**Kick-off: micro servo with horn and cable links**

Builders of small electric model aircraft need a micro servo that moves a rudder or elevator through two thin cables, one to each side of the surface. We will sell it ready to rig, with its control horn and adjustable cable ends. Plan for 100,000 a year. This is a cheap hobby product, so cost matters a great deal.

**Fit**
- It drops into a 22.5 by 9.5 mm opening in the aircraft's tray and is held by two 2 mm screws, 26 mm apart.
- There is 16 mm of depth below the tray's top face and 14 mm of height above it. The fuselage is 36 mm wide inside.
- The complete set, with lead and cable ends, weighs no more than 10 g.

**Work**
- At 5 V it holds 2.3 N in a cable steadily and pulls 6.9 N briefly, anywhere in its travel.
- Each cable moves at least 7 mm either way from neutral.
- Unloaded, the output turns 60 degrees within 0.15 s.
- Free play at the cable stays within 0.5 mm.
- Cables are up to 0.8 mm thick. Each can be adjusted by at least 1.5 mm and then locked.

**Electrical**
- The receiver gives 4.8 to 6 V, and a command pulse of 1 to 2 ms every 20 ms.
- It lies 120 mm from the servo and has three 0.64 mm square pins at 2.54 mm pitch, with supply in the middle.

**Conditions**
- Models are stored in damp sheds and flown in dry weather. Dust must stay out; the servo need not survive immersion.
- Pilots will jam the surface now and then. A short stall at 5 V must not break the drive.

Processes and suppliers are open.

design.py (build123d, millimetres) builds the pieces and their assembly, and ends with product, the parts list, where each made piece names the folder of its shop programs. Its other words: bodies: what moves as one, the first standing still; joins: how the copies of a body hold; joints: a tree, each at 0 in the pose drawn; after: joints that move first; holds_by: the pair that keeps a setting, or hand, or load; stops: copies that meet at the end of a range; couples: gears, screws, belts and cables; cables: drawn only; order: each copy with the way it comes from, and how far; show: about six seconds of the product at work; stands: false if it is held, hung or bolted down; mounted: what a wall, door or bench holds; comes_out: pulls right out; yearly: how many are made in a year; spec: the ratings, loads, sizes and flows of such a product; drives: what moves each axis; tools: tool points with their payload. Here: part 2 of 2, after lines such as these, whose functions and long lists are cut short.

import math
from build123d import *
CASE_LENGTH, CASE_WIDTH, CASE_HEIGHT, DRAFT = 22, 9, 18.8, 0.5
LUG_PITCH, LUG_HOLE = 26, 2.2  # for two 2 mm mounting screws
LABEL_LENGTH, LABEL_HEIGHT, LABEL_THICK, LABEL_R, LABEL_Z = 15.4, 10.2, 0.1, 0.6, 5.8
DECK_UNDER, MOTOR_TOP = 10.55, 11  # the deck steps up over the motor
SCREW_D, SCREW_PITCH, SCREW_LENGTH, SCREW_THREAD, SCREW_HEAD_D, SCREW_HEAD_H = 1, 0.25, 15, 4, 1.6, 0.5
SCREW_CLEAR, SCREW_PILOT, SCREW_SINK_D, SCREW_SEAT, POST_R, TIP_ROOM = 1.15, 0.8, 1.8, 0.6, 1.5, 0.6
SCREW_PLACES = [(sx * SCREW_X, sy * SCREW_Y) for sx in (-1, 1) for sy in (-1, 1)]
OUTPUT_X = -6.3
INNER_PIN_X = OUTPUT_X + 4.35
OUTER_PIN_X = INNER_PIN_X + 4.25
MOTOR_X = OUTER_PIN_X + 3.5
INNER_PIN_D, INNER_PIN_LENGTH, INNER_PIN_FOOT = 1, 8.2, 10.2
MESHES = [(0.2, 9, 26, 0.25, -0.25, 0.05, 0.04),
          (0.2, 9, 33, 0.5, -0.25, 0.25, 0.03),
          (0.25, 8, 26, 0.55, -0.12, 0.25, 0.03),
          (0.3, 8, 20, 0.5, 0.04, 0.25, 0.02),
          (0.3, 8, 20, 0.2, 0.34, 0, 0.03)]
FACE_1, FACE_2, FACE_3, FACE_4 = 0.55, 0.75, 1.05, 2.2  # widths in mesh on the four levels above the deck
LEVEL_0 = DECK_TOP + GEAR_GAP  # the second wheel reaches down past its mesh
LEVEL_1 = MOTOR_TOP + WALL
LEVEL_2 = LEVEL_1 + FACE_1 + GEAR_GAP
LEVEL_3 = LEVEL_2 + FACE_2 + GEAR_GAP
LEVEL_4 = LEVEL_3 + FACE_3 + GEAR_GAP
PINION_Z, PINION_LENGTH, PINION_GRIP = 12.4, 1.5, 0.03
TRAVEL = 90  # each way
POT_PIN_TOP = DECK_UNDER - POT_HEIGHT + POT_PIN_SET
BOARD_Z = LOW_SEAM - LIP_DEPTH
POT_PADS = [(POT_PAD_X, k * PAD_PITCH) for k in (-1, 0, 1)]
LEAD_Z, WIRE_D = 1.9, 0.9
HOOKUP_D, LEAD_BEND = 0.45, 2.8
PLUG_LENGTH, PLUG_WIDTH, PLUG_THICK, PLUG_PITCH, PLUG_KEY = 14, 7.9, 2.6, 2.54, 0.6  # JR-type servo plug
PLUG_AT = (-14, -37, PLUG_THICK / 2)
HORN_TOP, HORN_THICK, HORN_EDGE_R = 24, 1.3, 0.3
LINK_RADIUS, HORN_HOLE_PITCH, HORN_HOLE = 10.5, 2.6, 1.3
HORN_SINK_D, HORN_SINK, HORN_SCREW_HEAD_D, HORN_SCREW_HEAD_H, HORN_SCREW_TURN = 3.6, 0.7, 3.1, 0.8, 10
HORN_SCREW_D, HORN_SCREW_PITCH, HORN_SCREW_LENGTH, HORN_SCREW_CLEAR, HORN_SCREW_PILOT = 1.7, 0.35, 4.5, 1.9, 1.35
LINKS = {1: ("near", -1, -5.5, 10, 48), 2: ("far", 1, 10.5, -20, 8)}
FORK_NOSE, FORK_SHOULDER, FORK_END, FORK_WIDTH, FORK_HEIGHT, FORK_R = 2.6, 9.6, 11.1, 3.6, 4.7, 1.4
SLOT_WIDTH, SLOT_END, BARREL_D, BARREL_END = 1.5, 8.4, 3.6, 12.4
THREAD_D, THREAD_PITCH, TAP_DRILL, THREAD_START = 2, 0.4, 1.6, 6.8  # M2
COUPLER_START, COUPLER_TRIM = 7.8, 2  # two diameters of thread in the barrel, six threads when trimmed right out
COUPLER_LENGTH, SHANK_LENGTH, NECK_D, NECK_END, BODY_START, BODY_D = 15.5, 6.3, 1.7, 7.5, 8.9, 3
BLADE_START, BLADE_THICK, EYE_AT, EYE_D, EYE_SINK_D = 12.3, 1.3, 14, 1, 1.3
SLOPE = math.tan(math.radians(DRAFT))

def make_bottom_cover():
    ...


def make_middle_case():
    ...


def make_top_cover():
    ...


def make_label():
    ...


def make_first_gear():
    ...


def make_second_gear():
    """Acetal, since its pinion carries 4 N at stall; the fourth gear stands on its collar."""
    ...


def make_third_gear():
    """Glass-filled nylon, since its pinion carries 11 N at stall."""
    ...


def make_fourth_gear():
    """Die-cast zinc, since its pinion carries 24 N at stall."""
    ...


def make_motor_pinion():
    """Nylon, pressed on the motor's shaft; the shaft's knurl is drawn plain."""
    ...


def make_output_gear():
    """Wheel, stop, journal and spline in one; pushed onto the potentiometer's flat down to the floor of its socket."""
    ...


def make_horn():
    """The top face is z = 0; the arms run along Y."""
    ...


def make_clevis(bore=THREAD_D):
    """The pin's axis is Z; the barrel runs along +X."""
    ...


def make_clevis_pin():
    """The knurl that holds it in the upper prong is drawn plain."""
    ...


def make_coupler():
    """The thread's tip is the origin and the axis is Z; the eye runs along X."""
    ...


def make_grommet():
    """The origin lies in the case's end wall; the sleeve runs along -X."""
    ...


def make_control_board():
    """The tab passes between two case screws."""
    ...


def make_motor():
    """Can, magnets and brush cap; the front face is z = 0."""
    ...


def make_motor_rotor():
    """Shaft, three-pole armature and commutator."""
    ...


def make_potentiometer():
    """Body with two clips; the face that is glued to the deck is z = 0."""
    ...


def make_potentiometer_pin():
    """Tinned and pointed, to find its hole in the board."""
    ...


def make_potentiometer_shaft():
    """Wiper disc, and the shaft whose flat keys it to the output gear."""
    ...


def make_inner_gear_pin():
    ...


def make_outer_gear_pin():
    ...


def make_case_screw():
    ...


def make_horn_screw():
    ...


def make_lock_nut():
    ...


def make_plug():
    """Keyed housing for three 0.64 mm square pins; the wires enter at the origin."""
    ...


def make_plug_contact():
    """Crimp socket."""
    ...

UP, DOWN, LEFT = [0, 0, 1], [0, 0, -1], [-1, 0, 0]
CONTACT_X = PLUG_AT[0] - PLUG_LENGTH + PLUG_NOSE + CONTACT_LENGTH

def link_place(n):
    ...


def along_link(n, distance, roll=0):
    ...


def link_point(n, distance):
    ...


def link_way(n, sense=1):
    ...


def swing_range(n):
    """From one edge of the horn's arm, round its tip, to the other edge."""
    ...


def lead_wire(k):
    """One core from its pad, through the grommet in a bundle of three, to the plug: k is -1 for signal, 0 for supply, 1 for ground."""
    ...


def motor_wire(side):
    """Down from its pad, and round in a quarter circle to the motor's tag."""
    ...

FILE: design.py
if __name__ == "__main__":
    clevis, clevis_pin, coupler, lock_nut = make_clevis(), make_clevis_pin(), make_coupler(), make_lock_nut()
    case_screw, plug_contact, pot_pin = make_case_screw(), make_plug_contact(), make_potentiometer_pin()
    assembly = Compound(children=[
        Location((0, 0, 0)) * make_middle_case(),  # Middle case-1
        Location((0, 0, 0)) * make_top_cover(),  # Top cover-1
        Location((0, 0, 0)) * make_bottom_cover(),  # Bottom cover-1
        *[Location((x, y, SCREW_SEAT), (180, 0, 0)) * case_screw for x, y in SCREW_PLACES],  # Case screw
        Location((0, -CASE_WIDTH / 2 + SLOPE * LABEL_HEIGHT / 4, LABEL_Z), (90, 0, 0)) * make_label(),  # Label-1
        Location((MOTOR_X, 0, MOTOR_TOP)) * make_motor(),  # Motor-1
        Location((MOTOR_X, 0, MOTOR_TOP)) * make_motor_rotor(),  # Motor rotor-1
        Location((MOTOR_X, 0, PINION_Z + PINION_LENGTH), (0, 180, 0)) * make_motor_pinion(),  # Motor pinion-1
        Location((OUTPUT_X, 0, DECK_UNDER)) * make_potentiometer(),  # Potentiometer-1
        Location((OUTPUT_X, 0, DECK_UNDER)) * make_potentiometer_shaft(),  # Potentiometer shaft-1
        *[Location((x, y, POT_PIN_TOP)) * pot_pin for x, y in POT_PADS],  # Potentiometer pin
        Location((INNER_PIN_X, 0, INNER_PIN_FOOT)) * make_inner_gear_pin(),  # Inner gear pin-1
        Location((OUTER_PIN_X, 0, MOTOR_TOP)) * make_outer_gear_pin(),  # Outer gear pin-1
        Location((OUTER_PIN_X, 0, LEVEL_2 + FACE_2), (180, 0, 0)) * make_first_gear(),  # First gear-1
        Location((INNER_PIN_X, 0, LEVEL_0)) * make_second_gear(),  # Second gear-1
        Location((OUTPUT_X, 0, LEVEL_2)) * make_third_gear(),  # Third gear-1
        Location((INNER_PIN_X, 0, LEVEL_3)) * make_fourth_gear(),  # Fourth gear-1
        Location((OUTPUT_X, 0, LEVEL_4)) * make_output_gear(),  # Output gear-1
        Location((0, 0, BOARD_Z)) * make_control_board(),  # Control board-1
        Location((-CASE_LENGTH / 2, 0, LEAD_Z)) * make_grommet(),  # Grommet-1
        Location(PLUG_AT) * make_plug(),  # Plug-1
        *[Location((CONTACT_X, PLUG_AT[1] + k * PLUG_PITCH, PLUG_AT[2])) * plug_contact for k in (-1, 0, 1)],  # Plug contact
        Location((OUTPUT_X, 0, HORN_TOP)) * make_horn(),  # Horn-1
        Location((OUTPUT_X, 0, HORN_TOP - HORN_SINK), (0, 0, HORN_SCREW_TURN)) * make_horn_screw(),  # Horn screw-1
        *[link_place(n) * clevis for n in LINKS],  # Clevis
        *[link_place(n) * Location((0, 0, FORK_HEIGHT / 2)) * clevis_pin for n in LINKS],  # Clevis pin
        *[along_link(n, BARREL_END, roll) * lock_nut for n, (*_, roll) in LINKS.items()],  # Lock nut
        *[along_link(n, COUPLER_START, roll) * coupler for n, (*_, roll, _) in LINKS.items()],  # Coupler
    ])

CASE_FINISH = "translucent #0b6478 plastic"
MOTOR_NAME = "DC motor K10 5 V 0.3 A stall, 18000 rpm, 0.6 mN m, knurled shaft"
POT_NAME = "potentiometer 5k linear, 200 degrees, clip-in, board pins, hard-drawn and ground shaft"
PLUG_NAME = "servo plug JR 3-pin 2.54 mm, 3 A"
STEP_UP = [-wheel / pinion for _, pinion, wheel, *_ in MESHES]
POT_PINS = [f"Potentiometer pin-{n}" for n in (1, 2, 3)]
LINK_NAMES = {n: name for n, (name, *_) in LINKS.items()}
TRIM_TURN = 360 * COUPLER_TRIM / THREAD_PITCH
RELEASE_TURN = 360 * (SHANK_LENGTH + THREAD_PITCH) / THREAD_PITCH
# Teeth, axles and journal run in PTFE-filled synthetic grease that is safe for plastics, with a friction of 0.12 at most
# 0.6 mN m x 215 x 0.89 for each of five meshes with its bearing gives 0.072 N m; 18000 rpm / 215 gives 60 degrees in 0.12 s
STALL_TORQUE, STEADY_TORQUE, SPEED = 0.072, 0.024, 500
STEADY_PULL = round(1000 * STEADY_TORQUE / LINK_RADIUS, 1)

product = {
    "name": "Sub-micro servo with pull-pull linkage",
    "yearly": 100000,
    "pieces": {
        "Top cover": {"folder": "top_cover", "material": "ABS", "finish": CASE_FINISH},
        "Middle case": {"folder": "middle_case", "material": "ABS", "finish": CASE_FINISH},
        "Bottom cover": {"folder": "bottom_cover", "material": "ABS", "finish": CASE_FINISH},
        "Label": {"folder": "label", "material": "PET", "finish": "#5fae4e plastic"},
        "Motor pinion": {"folder": "motor_pinion", "material": "PA6", "finish": "white plastic"},
        "First gear": {"folder": "first_gear", "material": "acetal (POM)", "finish": "white plastic"},
        "Second gear": {"folder": "second_gear", "material": "acetal (POM)", "finish": "white plastic"},
        "Third gear": {"folder": "third_gear", "material": "PA6-GF30", "finish": "white plastic"},
        "Fourth gear": {"folder": "fourth_gear", "material": "zinc", "finish": "zinc"},
        "Output gear": {"folder": "output_gear", "material": "PA6-GF30", "finish": "white plastic"},
        "Control board": {"folder": "control_board", "material": "FR4"},
        "Grommet": {"folder": "grommet", "material": "silicone", "finish": "white plastic"},
        "Horn": {"folder": "horn", "material": "PA6", "finish": "#e4e2da plastic"},
        "Clevis": {"folder": "clevis", "material": "PA6", "finish": "white plastic",
                   "threads": [{"male": False, "d": THREAD_D, "pitch": THREAD_PITCH, "from": [BARREL_END, 0, 0], "to": [THREAD_START, 0, 0]}]},
        "Clevis pin": {"folder": "clevis_pin", "material": "brass C260", "finish": "brass"},
        "Coupler": {"folder": "coupler", "material": "brass C360", "finish": "brass",
                    "threads": [{"male": True, "d": THREAD_D, "pitch": THREAD_PITCH, "from": [0, 0, 0], "to": [0, 0, SHANK_LENGTH]}]},
        "Lock nut": {"bought": "ISO4032 M2", "finish": "zinc steel"},
        "Inner gear pin": {"bought": "shaft 1 x 8.2, hardened and ground, length within 0.05", "material": "stainless steel 420", "finish": "stainless steel", "grams": 0.05},
        "Outer gear pin": {"bought": "shaft 0.8 x 7, hardened and ground, length within 0.05", "material": "stainless steel 420", "finish": "stainless steel", "grams": 0.03},
        "Case screw": {"bought": "self-tapping screw 1 x 15, thin pan head, cross recess PH000", "material": "steel", "finish": "nickel", "grams": 0.1,
                       "threads": [{"male": True, "d": SCREW_D, "pitch": -SCREW_PITCH, "from": [0, 0, SCREW_THREAD - SCREW_LENGTH], "to": [0, 0, -SCREW_LENGTH]}]},
        "Horn screw": {"bought": "self-tapping screw 1.7 x 4.5, thin pan head, cross recess PH0", "material": "steel", "finish": "blackened steel", "grams": 0.12,
                       "threads": [{"male": True, "d": HORN_SCREW_D, "pitch": -HORN_SCREW_PITCH, "from": [0, 0, 0], "to": [0, 0, -HORN_SCREW_LENGTH]}]},
        "Motor": {"bought": MOTOR_NAME, "material": "steel", "finish": "nickel", "grams": 1.4},
        "Motor rotor": {"bought": MOTOR_NAME, "material": "steel", "finish": "copper", "grams": 0.6},
        "Potentiometer": {"bought": POT_NAME, "material": "PA6", "finish": "black plastic", "grams": 0.2},
        "Potentiometer shaft": {"bought": POT_NAME, "material": "stainless steel", "finish": "stainless steel", "grams": 0.12},
        "Potentiometer pin": {"bought": POT_NAME, "material": "brass", "finish": "tin", "grams": 0.003},
        "Plug": {"bought": PLUG_NAME, "material": "PA6", "finish": "black plastic", "grams": 0.2},
        "Plug contact": {"bought": PLUG_NAME, "material": "brass", "finish": "gold", "grams": 0.08},
    },
    "bodies": {
        "case": ["Middle case-1"],
        "output": ["Output gear-1", "Potentiometer shaft-1", "Horn-1", "Horn screw-1"],
        "fourth gear": ["Fourth gear-1"], "third gear": ["Third gear-1"], "second gear": ["Second gear-1"], "first gear": ["First gear-1"],
        "rotor": ["Motor rotor-1", "Motor pinion-1"],
        **{f"{name} clevis": [f"Clevis-{n}", f"Clevis pin-{n}"] for n, name in LINK_NAMES.items()},
        **{f"{name} coupler": [f"Coupler-{n}"] for n, name in LINK_NAMES.items()},
        **{f"{name} nut": [f"Lock nut-{n}"] for n, name in LINK_NAMES.items()},
    },
    # The output gear needs no join: it is keyed on the potentiometer's flat, and shut in between that shaft's end and the cover
    "joins": [
        ["Motor pinion-1", "Motor rotor-1", "press"],
        ["Motor-1", "Middle case-1", "glue"],
        # The clips hold the potentiometer against the deck while its glue sets, so that wiper drag cannot turn it
        ["Potentiometer-1", "Middle case-1", "glue"],
        ["Potentiometer-1", "Middle case-1", "snap"],
        *[[pin, "Control board-1", "solder"] for pin in POT_PINS],
        ["Inner gear pin-1", "Middle case-1", "press"],
        ["Outer gear pin-1", "Middle case-1", "press"],
        ["Label-1", "Bottom cover-1", "glue"],
        ["Label-1", "Middle case-1", "glue"],
        *[[f"Clevis pin-{n}", f"Clevis-{n}", "press"] for n in LINKS],
    ],
    "joints": [
        # Between the stops; the controller uses 60 degrees each way, which the forks clear while their cables hold them
        {"name": "output", "type": "hinge", "on": "case", "moves": "output", "at": [OUTPUT_X, 0, CASE_HEIGHT], "axis": UP, "range": [-TRAVEL, TRAVEL]},
        {"name": "fourth gear", "type": "hinge", "on": "case", "moves": "fourth gear", "at": [INNER_PIN_X, 0, LEVEL_3], "axis": UP},
        {"name": "third gear", "type": "hinge", "on": "case", "moves": "third gear", "at": [OUTPUT_X, 0, LEVEL_2], "axis": UP},
        {"name": "second gear", "type": "hinge", "on": "case", "moves": "second gear", "at": [INNER_PIN_X, 0, LEVEL_1], "axis": UP},
        {"name": "first gear", "type": "hinge", "on": "case", "moves": "first gear", "at": [OUTER_PIN_X, 0, LEVEL_2], "axis": UP},
        {"name": "rotor", "type": "hinge", "on": "case", "moves": "rotor", "at": [MOTOR_X, 0, MOTOR_TOP], "axis": UP},
        *[joint for n, name in LINK_NAMES.items() for joint in (
            {"name": f"{name} swing", "type": "hinge", "on": "output", "moves": f"{name} clevis", "at": link_point(n, 0), "axis": UP, "range": swing_range(n), "holds_by": "load"},
            {"name": f"{name} trim", "type": "screw", "on": f"{name} clevis", "moves": f"{name} coupler", "at": link_point(n, BARREL_END), "axis": link_way(n),
             "pitch": THREAD_PITCH, "range": [0, RELEASE_TURN], "comes_out": True, "holds_by": [f"Lock nut-{n}", f"Clevis-{n}"]},
            # The nut can also be run off the tip of a loose coupler; its range here is that of the trim
            {"name": f"{name} lock", "type": "screw", "on": f"{name} coupler", "moves": f"{name} nut", "at": link_point(n, BARREL_END), "axis": link_way(n),
             "pitch": THREAD_PITCH, "range": [-TRIM_TURN, 0], "after": {f"{name} trim": TRIM_TURN}, "holds_by": [f"Lock nut-{n}", f"Clevis-{n}"]})],
    ],
    "stops": [
        *[{"joint": "output", "at": end, "between": ["Output gear-1", "Top cover-1"]} for end in (-TRAVEL, TRAVEL)],
        *[{"joint": f"{name} swing", "at": end, "between": [f"Clevis-{n}", "Horn-1"]} for n, name in LINK_NAMES.items() for end in swing_range(n)],
    ],
    "couples": [
        {"follows": "fourth gear", "drive": "output", "ratio": STEP_UP[4], "between": ["Fourth gear-1", "Output gear-1"]},
        {"follows": "third gear", "drive": "fourth gear", "ratio": STEP_UP[3], "between": ["Third gear-1", "Fourth gear-1"]},
        {"follows": "second gear", "drive": "third gear", "ratio": STEP_UP[2], "between": ["Second gear-1", "Third gear-1"]},
        {"follows": "first gear", "drive": "second gear", "ratio": STEP_UP[1], "between": ["First gear-1", "Second gear-1"]},
        {"follows": "rotor", "drive": "first gear", "ratio": STEP_UP[0], "between": ["Motor pinion-1", "First gear-1"]},
    ],
    "drives": [{"joint": "output", "by": ["Motor-1", "Motor rotor-1"], "rated": STEADY_TORQUE, "peak": STALL_TORQUE, "speed": SPEED, "brake": False}],
    # The payload is the steady pull of a control cable, given as a weight
    "tools": [{"on": f"Coupler-{n}", "at": link_point(n, COUPLER_START + EYE_AT), "payload_kg": round(STEADY_PULL / 9.81, 2)} for n in LINKS],
    # Supply rail: 4.8 to 6 V from the receiver, by the plug and the red and brown cores to J1; 3 mA idle, 0.36 A at stall on 6 V
    # Logic rail: 3.3 V, 3 mA, from the regulator U3 to the controller U1, the bridge's logic and the potentiometer
    # Command: a pulse of 1 to 2 ms every 20 ms, by the pale core and R1 to U1
    # Motor: from the 1.8 A H-bridge U2 by two white wires; potentiometer: three pins soldered in the board, its wiper to U1's analog input
    # There is no brake, fan, fuse or stop button: the drive ends when pulses or supply end, and in a stall U1 is to cut it to what the steady pull needs
    # U1 is loaded in the panel through four probe pads: data, clock, reset and its rail, which the jig holds at 5 V together with the supply
    # Its RSTDISBL bit is written last, and frees pin 6 for the command pulse; its program, with the position loop and the cut-back in a stall, is still to be written
    "cables": [
        *[{"d": WIRE_D, "finish": finish, "through": lead_wire(k)} for k, finish in ((-1, "#e0a070 plastic"), (0, "#a8202a plastic"), (1, "#35221c plastic"))],
        *[{"d": HOOKUP_D, "finish": "white plastic", "through": motor_wire(side)} for side in (-1, 1)],
    ],
    "order": [
        {"put": ["Middle case-1"]},
        {"put": ["Potentiometer-1", "Potentiometer shaft-1", *POT_PINS], "from": DOWN, "travel": 16},
        {"group": "motor", "steps": [{"put": ["Motor-1", "Motor rotor-1"]}, {"put": ["Motor pinion-1"], "from": UP, "travel": 4}]},
        {"put": ["@motor"], "from": DOWN, "travel": 14},
        {"put": ["Inner gear pin-1", "Outer gear pin-1"], "from": UP, "travel": 8},
        # Teeth and axles are greased, and the potentiometer is centred before the output gear goes on
        *[{"put": [f"{name} gear-1"], "from": UP, "travel": 8} for name in ("Second", "First", "Third", "Fourth", "Output")],
        {"put": ["Top cover-1"], "from": UP, "travel": 12},
        # The board comes with the motor wires and the lead, on which the grommet slides; once it is seated,
        # the potentiometer's pins and the motor's tags are soldered from below, where they stand clear of the middle case
        {"put": ["Control board-1"], "from": DOWN, "travel": 6},
        {"group": "base", "steps": [{"put": ["Bottom cover-1"]}, {"put": ["Grommet-1"], "from": UP, "travel": 7}]},
        {"put": ["@base"], "from": DOWN, "travel": 10},
        {"put": [f"Case screw-{n}" for n in (1, 2, 3, 4)], "from": DOWN, "travel": 18},
        {"put": ["Label-1"], "from": [0, -1, 0], "travel": 5},
        {"put": ["Plug-1", "Plug contact-1", "Plug contact-2", "Plug contact-3"], "from": UP, "travel": 5},
        {"put": ["Horn-1"], "from": UP, "travel": 6},
        {"put": ["Horn screw-1"], "from": UP, "travel": 8},
        *[step for n, name in LINK_NAMES.items() for step in (
            {"put": [f"Clevis-{n}"], "from": link_way(n), "travel": 8},
            {"put": [f"Clevis pin-{n}"], "from": UP, "travel": 7},
            {"group": f"{name} end", "steps": [{"put": [f"Coupler-{n}"]}, {"put": [f"Lock nut-{n}"], "from": link_way(n, -1), "travel": 8}]},
            {"put": [f"@{name} end"], "from": link_way(n), "travel": 7})],
    ],
    "show": [
        *[{"move": {"output": angle, "near swing": -angle, "far swing": -angle}, "seconds": seconds} for angle, seconds in ((50, 0.9), (-50, 1.5), (30, 1.1), (0, 0.6))],
        {"move": {"near trim": 720, "far trim": 720}, "seconds": 0.9},
        {"move": {"near lock": -720, "far lock": -720}, "seconds": 0.9},
    ],
    "stands": False,
    "mounted": ["Top cover-1"],
    "spec": {
        "grams": 8.6,
        "volts": 5,
        "loads": [{"joint": "output", "newton_metres": STEADY_TORQUE},
                  *[{"on": f"Coupler-{n}", "newtons": round(1000 * STALL_TORQUE / LINK_RADIUS, 1), "way": link_way(n), "at": link_point(n, COUPLER_START + EYE_AT)} for n in LINKS]],
        "mates": [["Top cover-1", f"holes {LUG_PITCH}"]],
    },
}
